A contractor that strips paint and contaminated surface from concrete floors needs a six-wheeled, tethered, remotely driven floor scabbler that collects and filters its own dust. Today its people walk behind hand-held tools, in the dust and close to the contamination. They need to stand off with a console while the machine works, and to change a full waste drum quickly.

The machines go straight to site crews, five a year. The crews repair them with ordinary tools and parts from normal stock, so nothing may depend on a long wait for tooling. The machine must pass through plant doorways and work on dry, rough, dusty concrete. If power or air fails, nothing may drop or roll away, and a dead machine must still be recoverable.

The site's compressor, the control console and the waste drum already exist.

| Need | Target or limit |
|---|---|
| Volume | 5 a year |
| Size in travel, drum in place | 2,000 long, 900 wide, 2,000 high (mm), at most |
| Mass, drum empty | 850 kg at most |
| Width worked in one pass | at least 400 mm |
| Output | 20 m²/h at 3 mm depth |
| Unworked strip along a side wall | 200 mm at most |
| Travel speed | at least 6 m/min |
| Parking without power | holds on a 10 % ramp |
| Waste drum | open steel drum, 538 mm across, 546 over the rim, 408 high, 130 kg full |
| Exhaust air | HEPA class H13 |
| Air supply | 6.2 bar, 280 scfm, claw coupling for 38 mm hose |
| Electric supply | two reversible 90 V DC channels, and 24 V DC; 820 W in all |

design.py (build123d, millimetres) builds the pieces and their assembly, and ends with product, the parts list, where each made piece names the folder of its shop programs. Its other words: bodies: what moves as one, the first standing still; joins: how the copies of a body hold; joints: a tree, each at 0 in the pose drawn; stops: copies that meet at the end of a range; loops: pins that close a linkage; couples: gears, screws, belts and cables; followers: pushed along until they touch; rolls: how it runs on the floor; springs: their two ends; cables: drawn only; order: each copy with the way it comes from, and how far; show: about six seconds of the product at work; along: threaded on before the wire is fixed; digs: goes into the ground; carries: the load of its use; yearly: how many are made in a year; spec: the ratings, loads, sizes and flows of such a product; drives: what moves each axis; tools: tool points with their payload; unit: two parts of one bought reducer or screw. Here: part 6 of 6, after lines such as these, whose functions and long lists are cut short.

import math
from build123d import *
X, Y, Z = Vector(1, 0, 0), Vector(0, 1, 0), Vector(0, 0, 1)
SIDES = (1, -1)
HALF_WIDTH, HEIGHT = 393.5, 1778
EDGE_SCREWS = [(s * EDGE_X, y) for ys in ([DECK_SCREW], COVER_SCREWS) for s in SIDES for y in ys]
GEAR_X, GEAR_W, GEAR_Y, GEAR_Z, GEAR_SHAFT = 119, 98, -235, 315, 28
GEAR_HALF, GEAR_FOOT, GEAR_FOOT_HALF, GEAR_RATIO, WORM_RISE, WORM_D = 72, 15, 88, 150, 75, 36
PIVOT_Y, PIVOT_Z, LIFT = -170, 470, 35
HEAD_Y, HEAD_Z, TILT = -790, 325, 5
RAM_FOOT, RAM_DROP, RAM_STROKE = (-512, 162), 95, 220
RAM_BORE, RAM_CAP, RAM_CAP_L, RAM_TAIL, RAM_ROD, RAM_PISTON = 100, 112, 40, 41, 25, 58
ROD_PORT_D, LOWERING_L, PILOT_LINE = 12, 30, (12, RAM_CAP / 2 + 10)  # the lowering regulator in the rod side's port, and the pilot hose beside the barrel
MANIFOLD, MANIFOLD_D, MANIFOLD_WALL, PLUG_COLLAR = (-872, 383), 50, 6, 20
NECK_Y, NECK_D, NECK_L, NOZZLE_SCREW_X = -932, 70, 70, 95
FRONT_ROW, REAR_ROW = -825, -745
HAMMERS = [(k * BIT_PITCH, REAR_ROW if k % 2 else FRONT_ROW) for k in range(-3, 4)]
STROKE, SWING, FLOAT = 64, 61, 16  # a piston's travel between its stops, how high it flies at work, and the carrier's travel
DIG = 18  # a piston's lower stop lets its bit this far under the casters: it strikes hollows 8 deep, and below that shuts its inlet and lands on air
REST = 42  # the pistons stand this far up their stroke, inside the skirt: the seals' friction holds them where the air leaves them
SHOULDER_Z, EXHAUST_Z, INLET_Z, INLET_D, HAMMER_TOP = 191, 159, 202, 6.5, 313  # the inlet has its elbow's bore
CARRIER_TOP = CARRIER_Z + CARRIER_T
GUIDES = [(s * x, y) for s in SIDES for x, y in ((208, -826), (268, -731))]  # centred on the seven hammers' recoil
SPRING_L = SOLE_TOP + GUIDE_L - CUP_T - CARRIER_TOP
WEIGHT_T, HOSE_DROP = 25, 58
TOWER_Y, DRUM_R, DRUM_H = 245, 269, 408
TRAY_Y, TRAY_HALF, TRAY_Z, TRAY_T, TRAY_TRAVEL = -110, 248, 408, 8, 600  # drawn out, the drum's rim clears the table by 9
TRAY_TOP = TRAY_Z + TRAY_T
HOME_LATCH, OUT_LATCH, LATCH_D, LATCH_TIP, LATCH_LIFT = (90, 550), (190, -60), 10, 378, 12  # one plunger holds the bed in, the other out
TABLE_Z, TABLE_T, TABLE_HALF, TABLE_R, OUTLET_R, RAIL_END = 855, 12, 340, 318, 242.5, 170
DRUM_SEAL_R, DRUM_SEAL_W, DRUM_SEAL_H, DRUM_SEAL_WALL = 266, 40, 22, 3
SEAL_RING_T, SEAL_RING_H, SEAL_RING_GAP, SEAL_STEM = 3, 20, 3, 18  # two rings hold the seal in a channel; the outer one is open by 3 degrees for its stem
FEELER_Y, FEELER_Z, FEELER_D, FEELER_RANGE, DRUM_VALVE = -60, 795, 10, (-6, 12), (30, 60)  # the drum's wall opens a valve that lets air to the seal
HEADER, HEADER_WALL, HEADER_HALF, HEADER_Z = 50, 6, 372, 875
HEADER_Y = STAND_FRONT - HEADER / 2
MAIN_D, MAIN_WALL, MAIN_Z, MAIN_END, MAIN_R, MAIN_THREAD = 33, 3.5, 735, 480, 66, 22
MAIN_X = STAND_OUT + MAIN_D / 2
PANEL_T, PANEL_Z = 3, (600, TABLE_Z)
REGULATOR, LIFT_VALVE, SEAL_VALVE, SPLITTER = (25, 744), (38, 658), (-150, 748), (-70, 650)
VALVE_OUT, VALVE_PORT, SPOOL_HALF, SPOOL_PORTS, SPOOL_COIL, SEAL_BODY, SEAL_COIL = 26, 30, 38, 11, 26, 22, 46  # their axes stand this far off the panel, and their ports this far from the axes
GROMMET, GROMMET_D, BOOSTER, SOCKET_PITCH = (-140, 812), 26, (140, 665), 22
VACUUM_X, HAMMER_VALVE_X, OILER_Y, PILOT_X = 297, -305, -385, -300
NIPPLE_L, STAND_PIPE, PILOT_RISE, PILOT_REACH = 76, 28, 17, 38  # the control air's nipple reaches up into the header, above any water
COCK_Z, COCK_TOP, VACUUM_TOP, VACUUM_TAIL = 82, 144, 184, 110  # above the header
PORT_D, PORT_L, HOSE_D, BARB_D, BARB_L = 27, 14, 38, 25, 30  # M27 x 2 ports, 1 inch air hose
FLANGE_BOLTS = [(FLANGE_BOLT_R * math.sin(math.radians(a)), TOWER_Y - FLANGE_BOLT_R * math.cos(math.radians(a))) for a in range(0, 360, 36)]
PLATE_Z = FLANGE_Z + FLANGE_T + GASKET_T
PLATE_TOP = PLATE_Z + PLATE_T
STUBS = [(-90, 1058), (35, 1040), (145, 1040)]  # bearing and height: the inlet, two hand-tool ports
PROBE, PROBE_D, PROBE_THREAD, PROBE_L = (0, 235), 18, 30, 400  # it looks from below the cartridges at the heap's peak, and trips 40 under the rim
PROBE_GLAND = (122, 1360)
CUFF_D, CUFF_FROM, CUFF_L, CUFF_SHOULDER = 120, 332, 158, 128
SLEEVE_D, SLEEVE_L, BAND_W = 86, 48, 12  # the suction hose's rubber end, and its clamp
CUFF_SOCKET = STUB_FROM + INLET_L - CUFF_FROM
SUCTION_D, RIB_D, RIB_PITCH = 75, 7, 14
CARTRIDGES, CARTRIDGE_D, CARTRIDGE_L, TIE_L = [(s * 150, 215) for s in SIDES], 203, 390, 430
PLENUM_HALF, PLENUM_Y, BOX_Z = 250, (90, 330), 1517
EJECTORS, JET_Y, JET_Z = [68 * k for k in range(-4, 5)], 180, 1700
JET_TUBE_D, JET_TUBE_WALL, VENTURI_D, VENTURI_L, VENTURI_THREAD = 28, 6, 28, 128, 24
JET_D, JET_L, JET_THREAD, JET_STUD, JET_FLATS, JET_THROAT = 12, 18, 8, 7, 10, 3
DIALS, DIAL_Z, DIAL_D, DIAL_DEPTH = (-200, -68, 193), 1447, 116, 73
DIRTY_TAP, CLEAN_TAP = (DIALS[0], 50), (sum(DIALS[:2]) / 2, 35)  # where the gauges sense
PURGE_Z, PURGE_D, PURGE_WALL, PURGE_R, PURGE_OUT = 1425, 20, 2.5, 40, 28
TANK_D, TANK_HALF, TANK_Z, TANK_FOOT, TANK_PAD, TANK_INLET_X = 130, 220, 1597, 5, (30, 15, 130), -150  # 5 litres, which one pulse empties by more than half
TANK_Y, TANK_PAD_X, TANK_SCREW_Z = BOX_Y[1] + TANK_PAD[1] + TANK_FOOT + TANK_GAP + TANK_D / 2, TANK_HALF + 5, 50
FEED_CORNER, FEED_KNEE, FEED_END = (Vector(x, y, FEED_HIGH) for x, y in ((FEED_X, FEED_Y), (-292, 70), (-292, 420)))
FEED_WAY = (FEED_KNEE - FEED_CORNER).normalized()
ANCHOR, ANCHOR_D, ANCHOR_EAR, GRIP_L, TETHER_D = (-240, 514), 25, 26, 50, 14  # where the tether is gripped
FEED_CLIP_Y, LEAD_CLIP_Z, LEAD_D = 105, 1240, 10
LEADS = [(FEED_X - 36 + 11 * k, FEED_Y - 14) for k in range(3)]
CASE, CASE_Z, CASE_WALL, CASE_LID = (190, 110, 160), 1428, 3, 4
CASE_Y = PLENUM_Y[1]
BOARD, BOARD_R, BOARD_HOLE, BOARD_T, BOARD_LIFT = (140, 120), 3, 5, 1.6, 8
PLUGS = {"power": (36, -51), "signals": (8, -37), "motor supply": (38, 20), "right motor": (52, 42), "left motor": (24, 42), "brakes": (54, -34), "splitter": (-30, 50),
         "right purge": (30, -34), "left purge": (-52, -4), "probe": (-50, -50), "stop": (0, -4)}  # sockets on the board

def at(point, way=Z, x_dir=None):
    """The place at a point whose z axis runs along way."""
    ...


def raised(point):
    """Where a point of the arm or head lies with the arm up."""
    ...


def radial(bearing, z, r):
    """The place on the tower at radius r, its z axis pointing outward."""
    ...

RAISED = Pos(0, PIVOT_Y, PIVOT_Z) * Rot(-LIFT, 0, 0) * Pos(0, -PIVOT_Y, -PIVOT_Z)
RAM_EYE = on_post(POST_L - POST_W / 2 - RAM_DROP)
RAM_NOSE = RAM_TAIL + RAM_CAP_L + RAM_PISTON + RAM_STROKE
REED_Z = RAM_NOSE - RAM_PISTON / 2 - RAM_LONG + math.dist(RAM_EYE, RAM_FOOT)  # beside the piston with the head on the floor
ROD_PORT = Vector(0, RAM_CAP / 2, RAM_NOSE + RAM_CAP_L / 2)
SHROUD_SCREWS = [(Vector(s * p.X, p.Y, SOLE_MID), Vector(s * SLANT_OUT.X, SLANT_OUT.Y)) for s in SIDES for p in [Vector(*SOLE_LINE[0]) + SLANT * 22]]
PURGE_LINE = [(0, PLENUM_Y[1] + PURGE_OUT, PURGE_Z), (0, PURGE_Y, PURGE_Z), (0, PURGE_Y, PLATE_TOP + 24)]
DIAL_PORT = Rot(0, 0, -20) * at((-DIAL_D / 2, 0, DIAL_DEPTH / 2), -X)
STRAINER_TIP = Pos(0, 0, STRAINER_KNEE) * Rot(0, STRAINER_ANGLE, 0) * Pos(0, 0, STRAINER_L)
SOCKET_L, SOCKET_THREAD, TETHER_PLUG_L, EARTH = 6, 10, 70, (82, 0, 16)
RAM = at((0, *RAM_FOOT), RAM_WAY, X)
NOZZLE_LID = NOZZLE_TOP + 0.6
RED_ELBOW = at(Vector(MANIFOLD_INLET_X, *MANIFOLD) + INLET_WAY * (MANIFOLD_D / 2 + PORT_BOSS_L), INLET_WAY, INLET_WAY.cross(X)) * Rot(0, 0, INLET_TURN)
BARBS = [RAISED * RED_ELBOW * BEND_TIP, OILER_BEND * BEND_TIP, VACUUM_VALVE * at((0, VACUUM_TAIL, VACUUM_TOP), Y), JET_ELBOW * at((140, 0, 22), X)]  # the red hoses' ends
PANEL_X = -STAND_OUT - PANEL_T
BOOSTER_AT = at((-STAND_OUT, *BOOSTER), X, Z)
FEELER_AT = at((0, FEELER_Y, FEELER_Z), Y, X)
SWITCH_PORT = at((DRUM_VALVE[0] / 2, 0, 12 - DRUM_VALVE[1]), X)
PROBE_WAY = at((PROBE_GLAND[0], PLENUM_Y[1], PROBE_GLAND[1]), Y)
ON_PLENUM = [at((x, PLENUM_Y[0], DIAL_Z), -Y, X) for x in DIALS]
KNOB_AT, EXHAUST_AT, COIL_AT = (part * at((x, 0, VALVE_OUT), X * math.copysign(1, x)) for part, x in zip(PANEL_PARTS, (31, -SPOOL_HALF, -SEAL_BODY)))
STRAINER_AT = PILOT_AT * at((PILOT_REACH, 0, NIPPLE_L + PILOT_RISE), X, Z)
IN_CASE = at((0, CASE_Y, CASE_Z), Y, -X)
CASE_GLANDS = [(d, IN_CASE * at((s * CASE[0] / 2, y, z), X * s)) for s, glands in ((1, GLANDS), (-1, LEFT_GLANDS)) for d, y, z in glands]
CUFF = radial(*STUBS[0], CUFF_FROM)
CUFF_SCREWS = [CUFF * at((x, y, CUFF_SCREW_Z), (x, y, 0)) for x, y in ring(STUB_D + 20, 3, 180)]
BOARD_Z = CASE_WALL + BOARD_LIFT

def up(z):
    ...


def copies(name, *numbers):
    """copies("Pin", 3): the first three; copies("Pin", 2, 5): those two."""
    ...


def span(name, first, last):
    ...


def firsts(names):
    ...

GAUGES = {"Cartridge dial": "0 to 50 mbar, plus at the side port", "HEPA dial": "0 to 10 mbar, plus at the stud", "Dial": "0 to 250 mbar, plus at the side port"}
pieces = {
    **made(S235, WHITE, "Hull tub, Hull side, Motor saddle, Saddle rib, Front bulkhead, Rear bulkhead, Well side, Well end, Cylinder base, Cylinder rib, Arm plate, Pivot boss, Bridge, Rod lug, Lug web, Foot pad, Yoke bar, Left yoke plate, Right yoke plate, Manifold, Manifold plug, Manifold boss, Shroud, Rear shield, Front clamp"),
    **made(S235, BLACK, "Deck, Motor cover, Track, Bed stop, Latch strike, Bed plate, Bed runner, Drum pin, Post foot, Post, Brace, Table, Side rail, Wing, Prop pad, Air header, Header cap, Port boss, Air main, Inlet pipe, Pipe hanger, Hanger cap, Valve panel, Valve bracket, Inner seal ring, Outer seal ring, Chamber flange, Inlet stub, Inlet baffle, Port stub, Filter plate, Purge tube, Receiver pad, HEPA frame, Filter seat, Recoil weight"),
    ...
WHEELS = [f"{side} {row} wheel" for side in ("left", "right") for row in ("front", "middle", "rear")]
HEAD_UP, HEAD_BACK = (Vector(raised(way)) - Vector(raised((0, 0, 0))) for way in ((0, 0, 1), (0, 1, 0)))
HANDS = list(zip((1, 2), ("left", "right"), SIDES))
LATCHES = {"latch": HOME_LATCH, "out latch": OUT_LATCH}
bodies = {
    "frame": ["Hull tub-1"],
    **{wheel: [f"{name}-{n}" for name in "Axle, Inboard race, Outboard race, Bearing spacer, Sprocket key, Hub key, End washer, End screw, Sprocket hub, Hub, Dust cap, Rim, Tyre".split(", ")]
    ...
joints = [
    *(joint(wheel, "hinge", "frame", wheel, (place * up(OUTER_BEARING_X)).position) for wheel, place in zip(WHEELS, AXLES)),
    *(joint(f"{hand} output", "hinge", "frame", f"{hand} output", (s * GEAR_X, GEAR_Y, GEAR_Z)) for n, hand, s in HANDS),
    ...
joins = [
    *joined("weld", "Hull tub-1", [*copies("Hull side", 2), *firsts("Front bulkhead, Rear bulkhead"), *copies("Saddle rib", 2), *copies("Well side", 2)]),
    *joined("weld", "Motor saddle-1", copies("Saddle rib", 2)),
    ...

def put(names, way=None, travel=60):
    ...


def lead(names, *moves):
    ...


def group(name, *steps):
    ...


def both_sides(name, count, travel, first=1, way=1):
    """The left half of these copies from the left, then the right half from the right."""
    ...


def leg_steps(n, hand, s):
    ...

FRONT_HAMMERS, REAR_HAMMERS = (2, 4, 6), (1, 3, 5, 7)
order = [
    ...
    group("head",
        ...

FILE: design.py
          put("Recoil weight-1", HEAD_UP), put(copies("Weight bolt", 7), HEAD_UP), put(copies("Bit", 7), -HEAD_UP, 110),
          lead(copies("Bit pin", *FRONT_HAMMERS), HEAD_BACK * 52, HEAD_UP * -110), lead(copies("Bit pin", *REAR_HAMMERS), HEAD_BACK * -52, HEAD_UP * -110),
          put("Shroud-1", -HEAD_BACK), put("Rear shield-1", HEAD_BACK),
          *(put(f"Shroud screw-{n}", X * out.X + HEAD_BACK * out.Y) for n, (p, out) in enumerate(SHROUD_SCREWS, 1)), put(span("Shroud screw", 3, 5), HEAD_BACK),
          group("manifold", put("Manifold-1"), *both_sides("Manifold plug", 1, 60), put("Manifold boss-1", (RAISED * RED_ELBOW).z_axis.direction), put("Manifold band-1", -X, 260), put(copies("Hammer elbow", 7), HEAD_UP),
                put("Manifold elbow-1", (RAISED * RED_ELBOW).z_axis.direction), put("Hose ferrule-1", BARBS[0].z_axis.direction)),
          *(step for n, hand, s in HANDS for step in (leg_steps(n, hand, s), put(f"@{hand} leg", X * s))), *both_sides("Sole screw", 2, 60), *both_sides("Sole pin", 2, 60),
          group("cross frame", put("Cheek-1"), put(firsts("Upper rod, Lower rod"), -X), put("Cheek-2", -X), *both_sides("Rod screw", 2, 60)),
          put("@cross frame", -HEAD_BACK, 150), lead(copies("Cheek spacer", 2, 4), HEAD_UP * -45, HEAD_BACK * -120), *both_sides("Stay screw", 1, 90),
          put("@manifold", -HEAD_BACK, 120), put(copies("Cheek spacer", 1, 3), HEAD_UP, 80), *both_sides("Manifold screw", 1, 100),
          group("nozzle", put("Nozzle back-1"), *(put(f"Nozzle side-{n}", -HEAD_BACK, 120) for n in (1, 2)), put("Nozzle front-1", -HEAD_UP - HEAD_BACK, 120),
                put("Nozzle lip-1", -HEAD_UP - HEAD_BACK), put("Nozzle top-1", HEAD_UP), put("Nozzle neck-1", HEAD_UP), put("Hose clamp-1", HEAD_UP)),
          put("@nozzle", -HEAD_BACK, 100), put(copies("Nozzle screw", 2), -HEAD_BACK)),
    put("@head", -HEAD_BACK, 300), put(copies("Yoke shim", 2), -HEAD_BACK, 180), *both_sides("Yoke pin", 1, 60), *both_sides("Yoke screw", 5, 60),
    # deck and covers go on under the stand and the arm, as they come off for service
    group("deck", put("Deck-1"), put(copies("Track", 2) + copies("Bed stop", 2) + copies("Latch strike", 2), Z), put(copies("Bed bumper", 2), Y), put(copies("Bed bumper", 3, 4), -Y),
          *(lead([f"Roller stud-{k}", f"Bed roller-{k}"], X * (-s * 26), Z * 60) for n, hand, s in HANDS for k in range(4 * n - 3, 4 * n + 1)), *both_sides("Roller washer", 4, 30), *both_sides("Roller nut", 4, 30)),
    put("@deck", Y, 1100), *(lead(f"Motor cover-{n}", Z * 48, X * (s * 420)) for n, hand, s in HANDS),
    lead(copies("Deck screw", 4), Z * 60, Y * 300), *(lead(f"Deck edge screw-{n}", Z * 60, X * x) for n, (x, y) in enumerate(EDGE_SCREWS, 1)),
    group("bed", put("Bed plate-1"), put(copies("Bed runner", 2), -Z), put(["Bed handle-1", *copies("Drum pin", 4)], Z), put("Drum-1", Z)),
    put("@bed", Y, 850), lead("Bed dog-1", X * -90, Y * 800), put(copies("Dog screw", 2), Z), *(put([f"Latch body-{n}", f"Latch pin-{n}"], Z) for n in (1, 2)),
    group("cuff", put("Cuff-1"), {"put": ["Cuff seal-1"], "in_place": "opened"},  # the ring is folded into its groove
          put("Hose sleeve-1", -Y), put("Cuff clamp-1", -Y)),
    lead("@cuff", Y * -(CUFF_SOCKET + 2), Z * 300), *(put(f"Cuff screw-{n}", place.z_axis.direction, 20) for n, place in enumerate(CUFF_SCREWS, 1)),
    *(put(f"Port cap-{n}", radial(*stub, 0).z_axis.direction) for n, stub in enumerate(STUBS[1:], 1)),
    group("top", put("Filter plate-1"), put(copies("Cartridge rod", 2), -Z, 30), put(copies("Cartridge nut", 2), Z), put("Plenum front-1", Z), group("plenum back", put("Plenum back-1"), put(copies("Purge tube", 2), -Y)), put("@plenum back", Y, 160),
          put("HEPA box-1", Z), put("Filter seat-1", Z), *both_sides("HEPA box end", 1, 60), put("HEPA frame-1", Z), put(copies("Receiver pad", 2), Y), put("Name plate-1", X), put(copies("Dial tag", 3), -Y), lead("Gauge plug-4", Z * -10, Y * -100),
          put("Level probe-1", Z, PROBE_L + 360), put("Probe nut-1", -Z, PROBE_L), put("Gland-7", Y), lead("Gland nut-1", Y * -20, Z * 400),
          put(copies("Cartridge", 2), -Z, TIE_L), put(copies("Wing nut", 2), -Z), put("Tether grip-1", -Z), put("Grip nut-1", Z),
          *(step for n, dial in enumerate(GAUGES, 1) for step in (
              group(dial.lower(), put(firsts(f"{dial} case, {dial} face")), put(f"Gauge plug-{n}", (ON_PLENUM[0] * DIAL_PORT).z_axis.direction, 20)), put(f"@{dial.lower()}", -Y))),
          lead(span("Panel nut", 5, 7), Y * 40, Z * 300), put("Purge receiver-1", Y), put(copies("Receiver screw", 4), Y, 160),
          put("Relief valve-1", Y), lead("Relief nut-1", Y * -45, Z * 300),
          put(copies("Purge valve", 2), Y), put("Junction box-1", Y), lead(copies("Box screw", 4), Y * -40, Z * 350)),
    put("Flange gasket-1", Z), put("@top", Z, 450), lead("Gauge union-1", Z * 8, Y * -200), lead("Gauge union-2", Z * -8, Y * -200),
    *(lead(name, Z * rise, Vector(x, y - TOWER_Y) * 0.6) for names, rise in ((copies("Flange bolt", 10), 30), (copies("Flange nut", 10), -20)) for name, (x, y) in zip(names, FLANGE_BOLTS)),
    put("Feed union-1", Y, 40),
    group("feed", put("Feed tube-1"), put("Riser union-1", Z), put("Riser tube-1", Z), put("Feed elbow-1", Z), put("Flange tube-1", FEED_WAY), put("Tube clip-1", Y, 400), put("Feed tee-1", Y)),
    lead("@feed", Y * 15, X * -12, Z * 7, X * -48, Z * 120, X * -300), put("Clip screw-1", Z, 40), lead("Lead clip-1", Y * -30, X * -300),
    put(firsts("HEPA filter, HEPA gasket"), Z, 200),
    *(step for n in range(1, 5) for step in (group(f"clamp {n}", put(f"Filter clamp-{n}"), put(f"Thrust screw-{n}", -Z), put(f"Thrust nut-{n}", Z)), put(f"@clamp {n}", Z))),
    put(copies("Filter screw", 4), Z), put("Lid gasket-1", Z),
    group("venturis", put("Venturi bar-1"), put(copies("Venturi", 9), Y)),
    group("jets", put("Jet tube-1"), put(copies("Jet", 9), -Y), *both_sides("Lid side", 1, 60), put("Jet elbow-1", X), put("Jet plug-1", -X)),
    group("lid", put("Lid top-1"), put("@venturis", -Z), put("@jets", -Z), put("Lid back-1", -Z)), put("@lid", Z), put(copies("Lid screw", 8), Z),
    group("silencer", put("Silencer-1"), put(["Silencer foam-1", *copies("End foam", 2)], -Z, 110), put(copies("Silencer end", 4), -Z, 110), put(copies("Silencer screw", 8), -Y), *both_sides("Test port screw", 2, 30)),
    put("@silencer", Z), put(copies("Silencer bolt", 4), Z),
    put("Valve board-1", Y, 140), put([*copies("Board screw", 4), "Earth screw-1"], Y, 140),
    put("Tether socket-1", -X, 10), lead("Socket nut-1", X * 12, Y * 60), put("Tether plug-1", -X, 15), put(copies("Gland", 4), -X, 10), put(copies("Gland", 5, 6), X, 10),
    group("box lid", put("Junction lid-1"), put("Stop button-1", Y), put("Button nut-1", -Y)), put("@box lid", Y), put(copies("Box lid screw", 4), Y),
    lead("Air filter-1", Y * (MAIN_THREAD + 2), X * 200), put("Inlet pipe-1", Y, 240), put(copies("Hanger cap", 2), -Z), put(copies("Hanger screw", 4), -Z),
    put("Inlet valve-1", Y), put("Vacuum valve-1", Z), put("Vacuum cock-1", Z), put("Cock lever-1", X), put("Lever nut-1", X), put("Vacuum elbow-1", Z), put("Hammer valve-1", -Y, 40), lead("Oiler-1", Z * -20, X * -200), put("Hose bend-1", -Y, 30),
    lead("Pilot nipple-1", Z * -(STAND_PIPE + 5), X * -200), lead("Pilot elbow-1", Z * -12, X * -200), put("Pilot strainer-1", -X, 30), lead("Drain cock-1", Z * -12, Y * -70, X * 200),
    *(put(f"Hose ferrule-{n}", barb.z_axis.direction, 40) for n, barb in enumerate(BARBS[1:], 2)),
    put("Arm prop-1", X), put("Prop knob-1", X),
]


def cable(d, finish, *through, arm=RAISED):
    """Each point is (place, direction or None), with its body first if that is not the frame; those on the arm, head and carrier are given as at work, and placed by arm."""
    points = []
    for *body, point, way in through:
        body = body[0] if body else "frame"
        turn = RAM if body == "cylinder" else Location() if body == "frame" else arm
        start = (turn * Pos(*point)).position
        points.append([body, list(start), *([list(((turn * Pos(Vector(point) + Vector(way))).position - start).normalized())] if way else [])])
    return {"d": d, "finish": finish, "through": points}


def in_case(x, y, z):
    return (IN_CASE * Pos(x, y, z)).position


def from_plug(plug, gland=None):
    """From a socket on the valve board out through a gland."""
    start = (in_case(*PLUGS[plug], BOARD_Z + BOARD_T + 12), Y)
    place = CASE_GLANDS[gland][1] if gland is not None else None
    return [start, *((((place * up(z)).position, place.z_axis.direction) for z in (-8, 20)) if place else ())]


def tether_contact(x, y):
    """On the back of the tether's socket."""
    return (CASE_GLANDS[0][1] * Pos(x, y, -8)).position, -X


def on_panel(part, forward, rise, out):
    return PANEL_X - out, part[0] - forward, part[1] + rise


def socket(k):
    """One of the splitter's eight ports."""
    return on_panel(SPLITTER, SOCKET_PITCH * (0.5 - k % 2), SOCKET_PITCH * (1.5 - k // 2), 34), -X


def down_the_tower(k):
    """The three heavy leads run side by side along the flange and down beside the feed tube."""
    return [((-225, 440 - 14 * k, 1470), None), ((-290 + 11 * k, 425 - 11 * k, 1405), None), ((-312 + 11 * k, 330, 1386), -Y), ((-312 + 11 * k, 130, 1386), -Y), ((-284 + 9 * k, -10 + 4 * k, 1366), None),
            ((*LEADS[k], LEAD_CLIP_Z + 15), -Z), ((*LEADS[k], 1040), -Z)]


def to_motor(s):
    """Under the arm, and round to the gland on the terminal box."""
    z = GEAR_Z + WORM_RISE + 74
    return [((s * 300, -275, z), X * -s), ((s * 218, -305, z), None), ((s * 198, -420, z), -Y), ((s * 158, -492, z), X * -s), ((s * GEAR_X, GEAR_Y - GEAR_HALF - 139, z), Y)]


def on_barb(k, way):
    """A red hose where it leaves (1) or enters (-1) its ferrule."""
    return [((BARBS[k] * up(z)).position, BARBS[k].z_axis.direction * way) for z in (0, 16)][::way]


def to_cylinder(k, z, out):
    """Past the front post and under the arm."""
    return [((-340, -150, 560 - 12 * k), -Y), ((-335, -262 - 10 * k, 500), None), ((-230, -268 + 10 * k, 446), X), ((-70, -275, 446 + 6 * k), X), *([((16 * k - 24, -384, 390), -Z)] if z < RAM_NOSE else []), ("cylinder", (0, out, z), -Y)]


RED, YELLOW, HOSE, BLUE, GREY = "#c8364a rubber", "#dcc34a rubber", "black rubber", "#2c4a74 plastic", "#3a3a42 rubber"
RAM_PORTS = [(ROD_PORT.Z, RAM_CAP / 2 + LOWERING_L), (RAM_TAIL + RAM_CAP_L / 2, RAM_CAP / 2 + 16)]  # lowering and raising
TETHER = [((CASE_GLANDS[0][1] * up(SOCKET_L + TETHER_PLUG_L)).position, -X), ((-236, 462, 1404), None), ((*ANCHOR, PLATE_TOP + 14), -Z), ((*ANCHOR, PLATE_Z - GRIP_L), -Z),
          *((p, None) for p in ((-258, 540, 1190), (-292, 586, 1070), (-372, 680, 786), (-471, 780, 475), (-631, 900, 139))), ((-900, 1060, 8), (-1, 0.5, 0))]
HOSE_END = RAISED * at((0, NECK_Y, NOZZLE_LID + 87), (0.5, 0.25, -1))
SUCTION_LINE = Edge.make_spline([(CUFF * up(CUFF_SHOULDER + SLEEVE_L)).position, *map(Vector, ((-25, -540, 1290), (-100, -605, 1300), (-195, -705, 1145), (-225, -785, 985), (-105, -915, 775))), HOSE_END.position],
                                [-Y, HOSE_END.z_axis.direction], scale=False)
LOOP_LINE = Edge.make_spline([(BARBS[1] * up(16)).position, *map(Vector, ((-295, -590, 855), (-340, -690, 980), (-330, -965, 1090), (-145, -1015, 1015))), (BARBS[0] * up(16)).position],
                             [BARBS[1].z_axis.direction, -BARBS[0].z_axis.direction], scale=False)
SUCTION_STEPS, SUCTION_TOP = 24, 9  # up to the top of its loop the hose stays with the tower, and beyond it goes with the arm
LOOP_POINTS = [("frame", 0.2), ("frame", 0.45), ("arm", 0.7)]  # along the hammers' air hose


def suction_hose():
    for k in range(SUCTION_STEPS + 1):
        yield "frame" if k <= SUCTION_TOP else "arm" if k < SUCTION_STEPS else "head", SUCTION_LINE @ (k / SUCTION_STEPS), SUCTION_LINE % (k / SUCTION_STEPS)


def suction_rib(body):
    """The hose's wire helix, a quarter turn at a time."""
    count, r, side = 4 * round(SUCTION_LINE.length / RIB_PITCH), (SUCTION_D - RIB_D) / 2, X
    for k in range(2, count - 7):
        centre, way = SUCTION_LINE @ (k / count), SUCTION_LINE % (k / count)
        side = (side - way * side.dot(way)).normalized()
        out = side.rotate(Axis((0, 0, 0), way), 90 * k)
        if (k / count < (SUCTION_TOP + 0.5) / SUCTION_STEPS) == (body == "frame"):
            yield body, centre + out * r, way.cross(out) * r + way * (RIB_PITCH / 2 / math.pi)


# Rails, all from the console through the tether: 2 x 90 V DC, set to 78 V at most, 4.8 A, 7.2 A peak, from its two reversing drives, on 2.5 mm2 cores;
# 24 V DC, 2.7 A, fused at 4 A on the valve board; protective earth on the box's own earth screw, and from the board to each motor.
# The console holds the mains breaker and the motors' fuses.
# Air: 6.2 bar, 280 scfm, at the inlet valve, and through the filter to the header. The supply hose is towed by the hull's left tail eye, not by its coupling.
# Motors: console drives, J10 to J3 (right) and J4 (left), which have the same pin order; one yellow five-core lead each. They have no encoder: the drives sense armature voltage.
# These three sockets and their earth lie in a corner of the board of their own, over 4 apart and over 9 from all that is on 24 V.
# Brakes Q10, released while the console's contactor is in: J11, and two cores of each motor's lead.
# Stop button: J9, in the 24 V line to all valves and both brakes and, back through J1, to the coil of the console's motor contactor; it stops and brakes the motors and vents the hammers.
# Without current the drum seal stays inflated behind its check valve: its valve is energised, or turned by hand, only to release the drum.
# Its air passes the drum valve, so it inflates only over a drum. Seal switch: splitter, J5, to Q11, which lets hammers and purge run only while the drum is sealed.
# Hammer valve Q1 (with Q8 and Q12: only while the head is down and the vacuum is on), vacuum valve Q2, lift valve Q3 and Q4, seal valve Q5: J5, the grey lead, the splitter, one lead each.
# Purge valves Q6 and Q7, pulsed in turn by the board's timer: J6 and J7. Head-down reed switch: splitter, J5, to Q8 and J2. Full-drum probe: J8 to J2.
cables = [
    cable(TETHER_D, HOSE, *TETHER),
    cable(9, HOSE, *from_plug("motor supply"), tether_contact(0, -8)),
    cable(6, HOSE, *from_plug("power"), tether_contact(0, 2)),
    *(cable(4, YELLOW, *from_plug("brakes"), (from_plug(f"{hand} motor")[0][0], -Y)) for hand in ("left", "right")),  # the brakes' cores of the motors' leads
    cable(6, GREY, *from_plug("signals"), tether_contact(7, 7)),
    cable(4, "#8fb532 rubber", (in_case(*EARTH[:2], EARTH[2] + 5), Y), (in_case(66, -20, 70), None), tether_contact(-7, 7)),  # earth
    cable(4, RED, *from_plug("stop"), (in_case(0, 0, CASE[1] + CASE_LID - 46), Y)),
    cable(LEAD_D, YELLOW, *from_plug("right motor", 1), *down_the_tower(0), ((-300, -235, 945), None), ((-340, -314, 865), -Z), ((-312, -312, 780), -Z), ((-312, -308, 620), -Z), ((-350, -280, 520), None), *to_motor(-1)),
    cable(LEAD_D, YELLOW, *from_plug("left motor", 2), *down_the_tower(2), ((-90, -165, 860), None), ((60, -170, 805), X), ((215, -175, 800), X), ((268, -215, 735), None), ((285, -275, 640), -Z), ((335, -275, 520), -Z), *to_motor(1)),
    cable(LEAD_D, GREY, *from_plug("splitter", 3), *down_the_tower(1), ((-310, -175, 965), None), ((-350, -165, 880), -Z), ((-341, -90, 790), None), (on_panel(SPLITTER, 0, 2 * SOCKET_PITCH, 13), -Z)),
    *(cable(5, GREY, *from_plug(f"{hand} purge", gland), ((s * 132, CASE_Y + 85, PURGE_Z), X * s)) for hand, gland, s in (("right", 4, -1), ("left", 6, 1))),
    cable(5, GREY, *from_plug("probe", 5), ((PROBE_GLAND[0] + 16, 388, 1366), None), *(((PROBE_WAY * up(z)).position, -Y) for z in (20, -10)), ((PROBE[0] + PROBE_D / 2, PROBE[1], PLATE_TOP + 22), -X)),
    cable(5, GREY, socket(0), ((-381, -88, 725), Z), ((-348, -78, 810), None), ((-350, -190, 885), None), ((-335, -290, 965), -Y), ((HAMMER_VALVE_X, OILER_Y + 22, HEADER_Z + 70), -Z)),
    cable(5, GREY, socket(1), ((-381, -62, 725), Z), ((-360, -85, 805), None), ((PANEL_X, GROMMET[0] + 4, GROMMET[1] + 2), X), ((0, -150, 825), X), ((130, -150, 885), None), ((270, -150, 950), X), ((VACUUM_X, HEADER_Y + 78, HEADER_Z + 78), -Y)),
    cable(5, GREY, socket(2), ((-380, -118, 644), -Y), ((COIL_AT * up(SEAL_COIL + 6)).position, Z)),
    cable(5, GREY, socket(3), ((-388, -54, 720), Z), ((-366, -80, 797), None), ((PANEL_X, GROMMET[0], GROMMET[1] - 5), X), ((-40, -165, 780), X), ((85, -145, 790), Y), ((FEELER_AT * SWITCH_PORT * up(42)).position, -X)),
    *(cable(5, GREY, socket(k), ((-381, -25, rise + 616), None), (on_panel(LIFT_VALVE, 16, rise, VALVE_OUT), Y)) for k, rise in ((5, SPOOL_HALF + 19), (7, SPOOL_HALF + 7))),
    cable(5, GREY, socket(6), ((-385, -110, 590), None), *to_cylinder(2, REED_Z, RAM_BORE / 2 + 14)),
    # suction hose, and the air hoses to the hammers and the ejectors
    cable(SUCTION_D - RIB_D, HOSE, ((CUFF * up(CUFF_L)).position, -Y), *suction_hose(), arm=Location()),
    *(cable(RIB_D, HOSE, *suction_rib(body), arm=Location()) for body in ("frame", "arm")),
    cable(HOSE_D, RED, *on_barb(1, 1), *((body, LOOP_LINE @ part, LOOP_LINE % part) for body, part in LOOP_POINTS), *(("head", *point) for point in on_barb(0, -1)), arm=Location()),
    cable(HOSE_D, RED, *on_barb(2, 1), ((330, 0, 1102), None), ((360, 135, 1185), None), ((372, 190, 1347), Z), *on_barb(3, -1)),
    *(cable(10, HOSE, ("head", (x, MANIFOLD[0] + 24, MANIFOLD[1] + MANIFOLD_D / 2 + 14), Y), ("carrier", (x, y + HOSE_DROP, HAMMER_TOP + WEIGHT_T + 15), -Z), ("carrier", (x, y + HOSE_DROP, INLET_Z + 24), -Z)) for x, y in HAMMERS),
    # purge air
    cable(10, HOSE, (FEED_END + Vector(0, 16, 24), Z), ((-235, 480, 1452), X), ((TANK_INLET_X, TANK_Y, TANK_Z - TANK_D / 2 - 17), Z)),
    *(cable(28, HOSE, ((s * (TANK_HALF + 20), TANK_Y, TANK_Z), X * s), ((s * 312, 412, 1512), -Z), ((s * 196, PURGE_LINE[0][1] + 22, PURGE_Z), X * -s)) for s in SIDES),
    # pilot air for the lift and the drum seal
    cable(8, "#262a5c plastic", ((STRAINER_AT * STRAINER_TIP).position, (STRAINER_AT * STRAINER_TIP).z_axis.direction), ((-380, -268, 640), -Z), ((-368, -215, 585), None), ((PANEL_X, -100, 582), (0.6, 1, 0)),
          ((-300, 0, 640), None), ((BOOSTER_AT * Pos(0, 65, 22)).position, Y)),
    cable(8, HOSE, ((BOOSTER_AT * Pos(-21, -35, 22)).position, -Z), ((PANEL_X, 170, PANEL_Z[0] - 22), -X), ((-352, 140, 622), None), (on_panel(LIFT_VALVE, -VALVE_PORT, -SPOOL_PORTS, VALVE_OUT), -Y)),
    *(cable(8, HOSE, (on_panel(LIFT_VALVE, VALVE_PORT, SPOOL_PORTS * (1 - 2 * k), VALVE_OUT), -Y), ((-348, -30, 590 - 12 * k), None), *to_cylinder(k, *port)) for k, port in enumerate(RAM_PORTS)),
    cable(6, BLUE, *(("cylinder", (*PILOT_LINE, z), -Z) for z in (ROD_PORT.Z - 13, RAM_TAIL + RAM_CAP_L - 4))),
    cable(6, GREY, (on_panel(LIFT_VALVE, -VALVE_PORT, SPOOL_PORTS, VALVE_OUT), Y), ((PANEL_X - VALVE_OUT, 96, 706), Z), (on_panel(REGULATOR, -VALVE_PORT, 0, VALVE_OUT), -Y)),
    cable(6, GREY, (on_panel(REGULATOR, VALVE_PORT, 0, VALVE_OUT), -Y), (on_panel(SEAL_VALVE, -VALVE_PORT, 4, VALVE_OUT), -Y)),
    cable(6, GREY, (on_panel(SEAL_VALVE, VALVE_PORT, 4, VALVE_OUT), -Y), ((PANEL_X - VALVE_OUT, -198, 780), Z), ((PANEL_X, GROMMET[0] - 4, GROMMET[1] + 2), X), ((-50, -160, 802), X), ((0, FEELER_Y - DRUM_VALVE[1], FEELER_Z), Y)),
    cable(6, BLUE, ((0, FEELER_Y - DRUM_VALVE[1] + 12, FEELER_Z + DRUM_VALVE[0] / 2), Z), ((0, TOWER_Y - DRUM_SEAL_R - DRUM_SEAL_W / 2 - SEAL_STEM, TABLE_Z - 8), Y)),
    # gauge tubes
    cable(4, HOSE, ((*DIRTY_TAP, DIAL_Z - DIAL_D / 2 - 16), -Z), ((*DIRTY_TAP, PLATE_TOP + 14), -Z)),
    cable(4, HOSE, ((DIALS[1], DIRTY_TAP[1], DIAL_Z - DIAL_D / 2 - 16), -Z), ((DIALS[1] - 33, 44, 1346), -X), ((*CLEAN_TAP, 1385), Z), ((*CLEAN_TAP, BOX_Z - 14), Z)),
]


def blow(k):
    """The front and rear rows strike in turn while the machine creeps on."""
    rise = 1 + 3 * (k % 2)
    return {"move": {"roll": 260 + 16 * k, "float": rise, **{f"hammer {n}": (SWING if (n + k) % 2 else DIG - rise) - REST for n in range(1, 8)}}, "seconds": 0.15, "steady": True}


product = {
    "name": "Remote floor scabbler",
    "yearly": 5,
    "pieces": pieces,
    "bodies": bodies,
    "joins": joins,
    "joints": joints,
    "stops": [
        {"joint": "cylinder stroke", "at": 0, "between": firsts("Lift rod, Lift cylinder")},
        {"joint": "cylinder stroke", "at": -RAM_STROKE, "between": firsts("Lift rod, Lift cylinder")},
        *({"joint": "head tilt", "at": s * TILT, "between": firsts("Isolator, Isolator core")} for s in SIDES),
        {"joint": "float", "at": 0, "between": firsts("Carrier, Buffer")},
        {"joint": "float", "at": FLOAT, "between": firsts("Carrier, Buffer cup")},
        *({"joint": f"hammer {n}", "at": end, "between": [f"Piston-{n}", f"{other}-{n}"]} for n in range(1, 8) for end, other in ((-REST, "Hammer barrel"), (STROKE - REST, "Hammer cap"))),
        *({"joint": "bed", "at": end, "between": ["Bed dog-1", f"Bed bumper-{n}"]} for n, end in ((1, 0), (3, TRAY_TRAVEL))),
        *({"joint": latch, "at": end, "between": [f"Latch pin-{n}", f"Latch body-{n}"]} for n, latch in enumerate(LATCHES, 1) for end in (0, LATCH_LIFT)),
        *({"joint": "feeler", "at": end, "between": firsts("Drum feeler, Drum valve")} for end in FEELER_RANGE),
    ],
    "springs": [{"copy": f"Recoil spring-{n}", "from": ["head", list(raised((x, y, CARRIER_TOP + SPRING_L)))], "to": ["carrier", list(raised((x, y, CARRIER_TOP)))]} for n, (x, y) in enumerate(GUIDES, 1)],
    "loops": [{"between": ["rod", "arm"], "at": list(raised((0, *RAM_EYE))), "axis": list(X)}],
    "followers": [{"joint": "feeler", "between": firsts("Drum feeler, Drum"), "toward": 1}],
    "couples": [couple for n, hand, s in HANDS for couple in (
        {"follows": f"{hand} output", "drive": f"{hand} middle wheel", "between": [f"Pinion-{n}", f"Bull sprocket-{n}"], "belt": f"Drive chain-{n}"},
        {"follows": f"{hand} rotor", "drive": f"{hand} output", "ratio": GEAR_RATIO, "between": [f"Worm-{n}", f"Output shaft-{n}"], "unit": True},
        {"follows": f"{hand} front wheel", "drive": f"{hand} middle wheel", "between": copies("Axle sprocket", n, n + 2), "belt": f"Axle chain-{n}"},
        {"follows": f"{hand} rear wheel", "drive": f"{hand} middle wheel", "between": copies("Axle sprocket", n + 6, n + 4), "belt": f"Axle chain-{n + 2}"})],
    "rolls": {"along": [0, -1, 0], "wheels": [[wheel, f"Tyre-{n}"] for n, wheel in enumerate(WHEELS, 1)]},
    "drives": [
        *({"joint": f"{hand} middle wheel", "by": [f"Motor-{n}", f"Armature-{n}"], "rated": 410, "peak": 615, "speed": 30, "brake": True} for n, hand, s in HANDS),
        # the cylinder's end lock holds the raised head without air; lower down, the pilot check valve on its port does, which the lowering line's 8 bar open
        {"joint": "lift", "by": firsts("Lift cylinder, Lift rod"), "rated": 1620, "peak": 2200, "speed": 12, "brake": True},
        # 6.2 bar lifts on 860 mm2 and strikes on 1960 mm2: 15 to 16 J a blow, 1330 blows a minute and 85 scfm for the seven; their mean recoil of 1630 N floats the carrier 1 to 5
        *({"joint": f"hammer {n}", "by": [f"Hammer barrel-{n}", f"Piston-{n}"], "rated": 530, "peak": 1210, "speed": 3300} for n in range(1, 8)),
    ],
    "tools": [{"on": "Bit-4", "at": list(raised((0, FRONT_ROW, REST - DIG))), "payload_kg": 0}, {"on": "Bed plate-1", "at": [0, TOWER_Y, TRAY_TOP], "payload_kg": 130}],
    "carries": [{"on": ["Drum-1"], "newtons": 1300}],
    "digs": copies("Bit", 7),
    "cables": cables,
    "order": order,
    "show": [
        {"move": {"roll": 260}, "seconds": 0.8},
        {"move": {"lift": LIFT}, "seconds": 1},
        *(blow(k) for k in range(1, 11)),
        {"move": {"lift": 0, "float": 0, **{f"hammer {n}": 0 for n in range(1, 8)}}, "seconds": 1},
        {"move": dict.fromkeys(LATCHES, LATCH_LIFT), "seconds": 0.2},
        {"move": {"bed": TRAY_TRAVEL}, "seconds": 0.9},
        *({"move": {"out latch": lift}, "seconds": 0.2} for lift in (0, LATCH_LIFT)),
        {"move": {"bed": 0}, "seconds": 0.8},
        {"move": {**dict.fromkeys(LATCHES, 0), "roll": 0}, "seconds": 0.7},
    ],
    "spec": {"size": [2 * HALF_WIDTH, 1727, HEIGHT], "grams": 750000, "volts": 90, "watts": 820,
             "loads": [{"in": "Air header-1", "bar": 7}, {"in": "Manifold-1", "bar": 7}],
             "flows": [{"of": "air", "bar": 6.2, "in": [MAIN_X, MAIN_END + 70, MAIN_Z], "out": [VACUUM_X, HEADER_Y + VACUUM_TAIL - 5, HEADER_Z + HEADER / 2 + VACUUM_TOP], "bore": 18},
                       {"of": "air", "bar": 5.5, "in": list((BARBS[3] * up(-5)).position), "out": [0, JET_Y - JET_TUBE_D / 2 - JET_L + 2, JET_Z], "bore": 2.5},
                       {"of": "air", "bar": 6.2, "in": list((BARBS[0] * up(-5)).position), "out": list(raised((0, MANIFOLD[0] + 20, MANIFOLD[1] + 39))), "bore": 6}]},
}
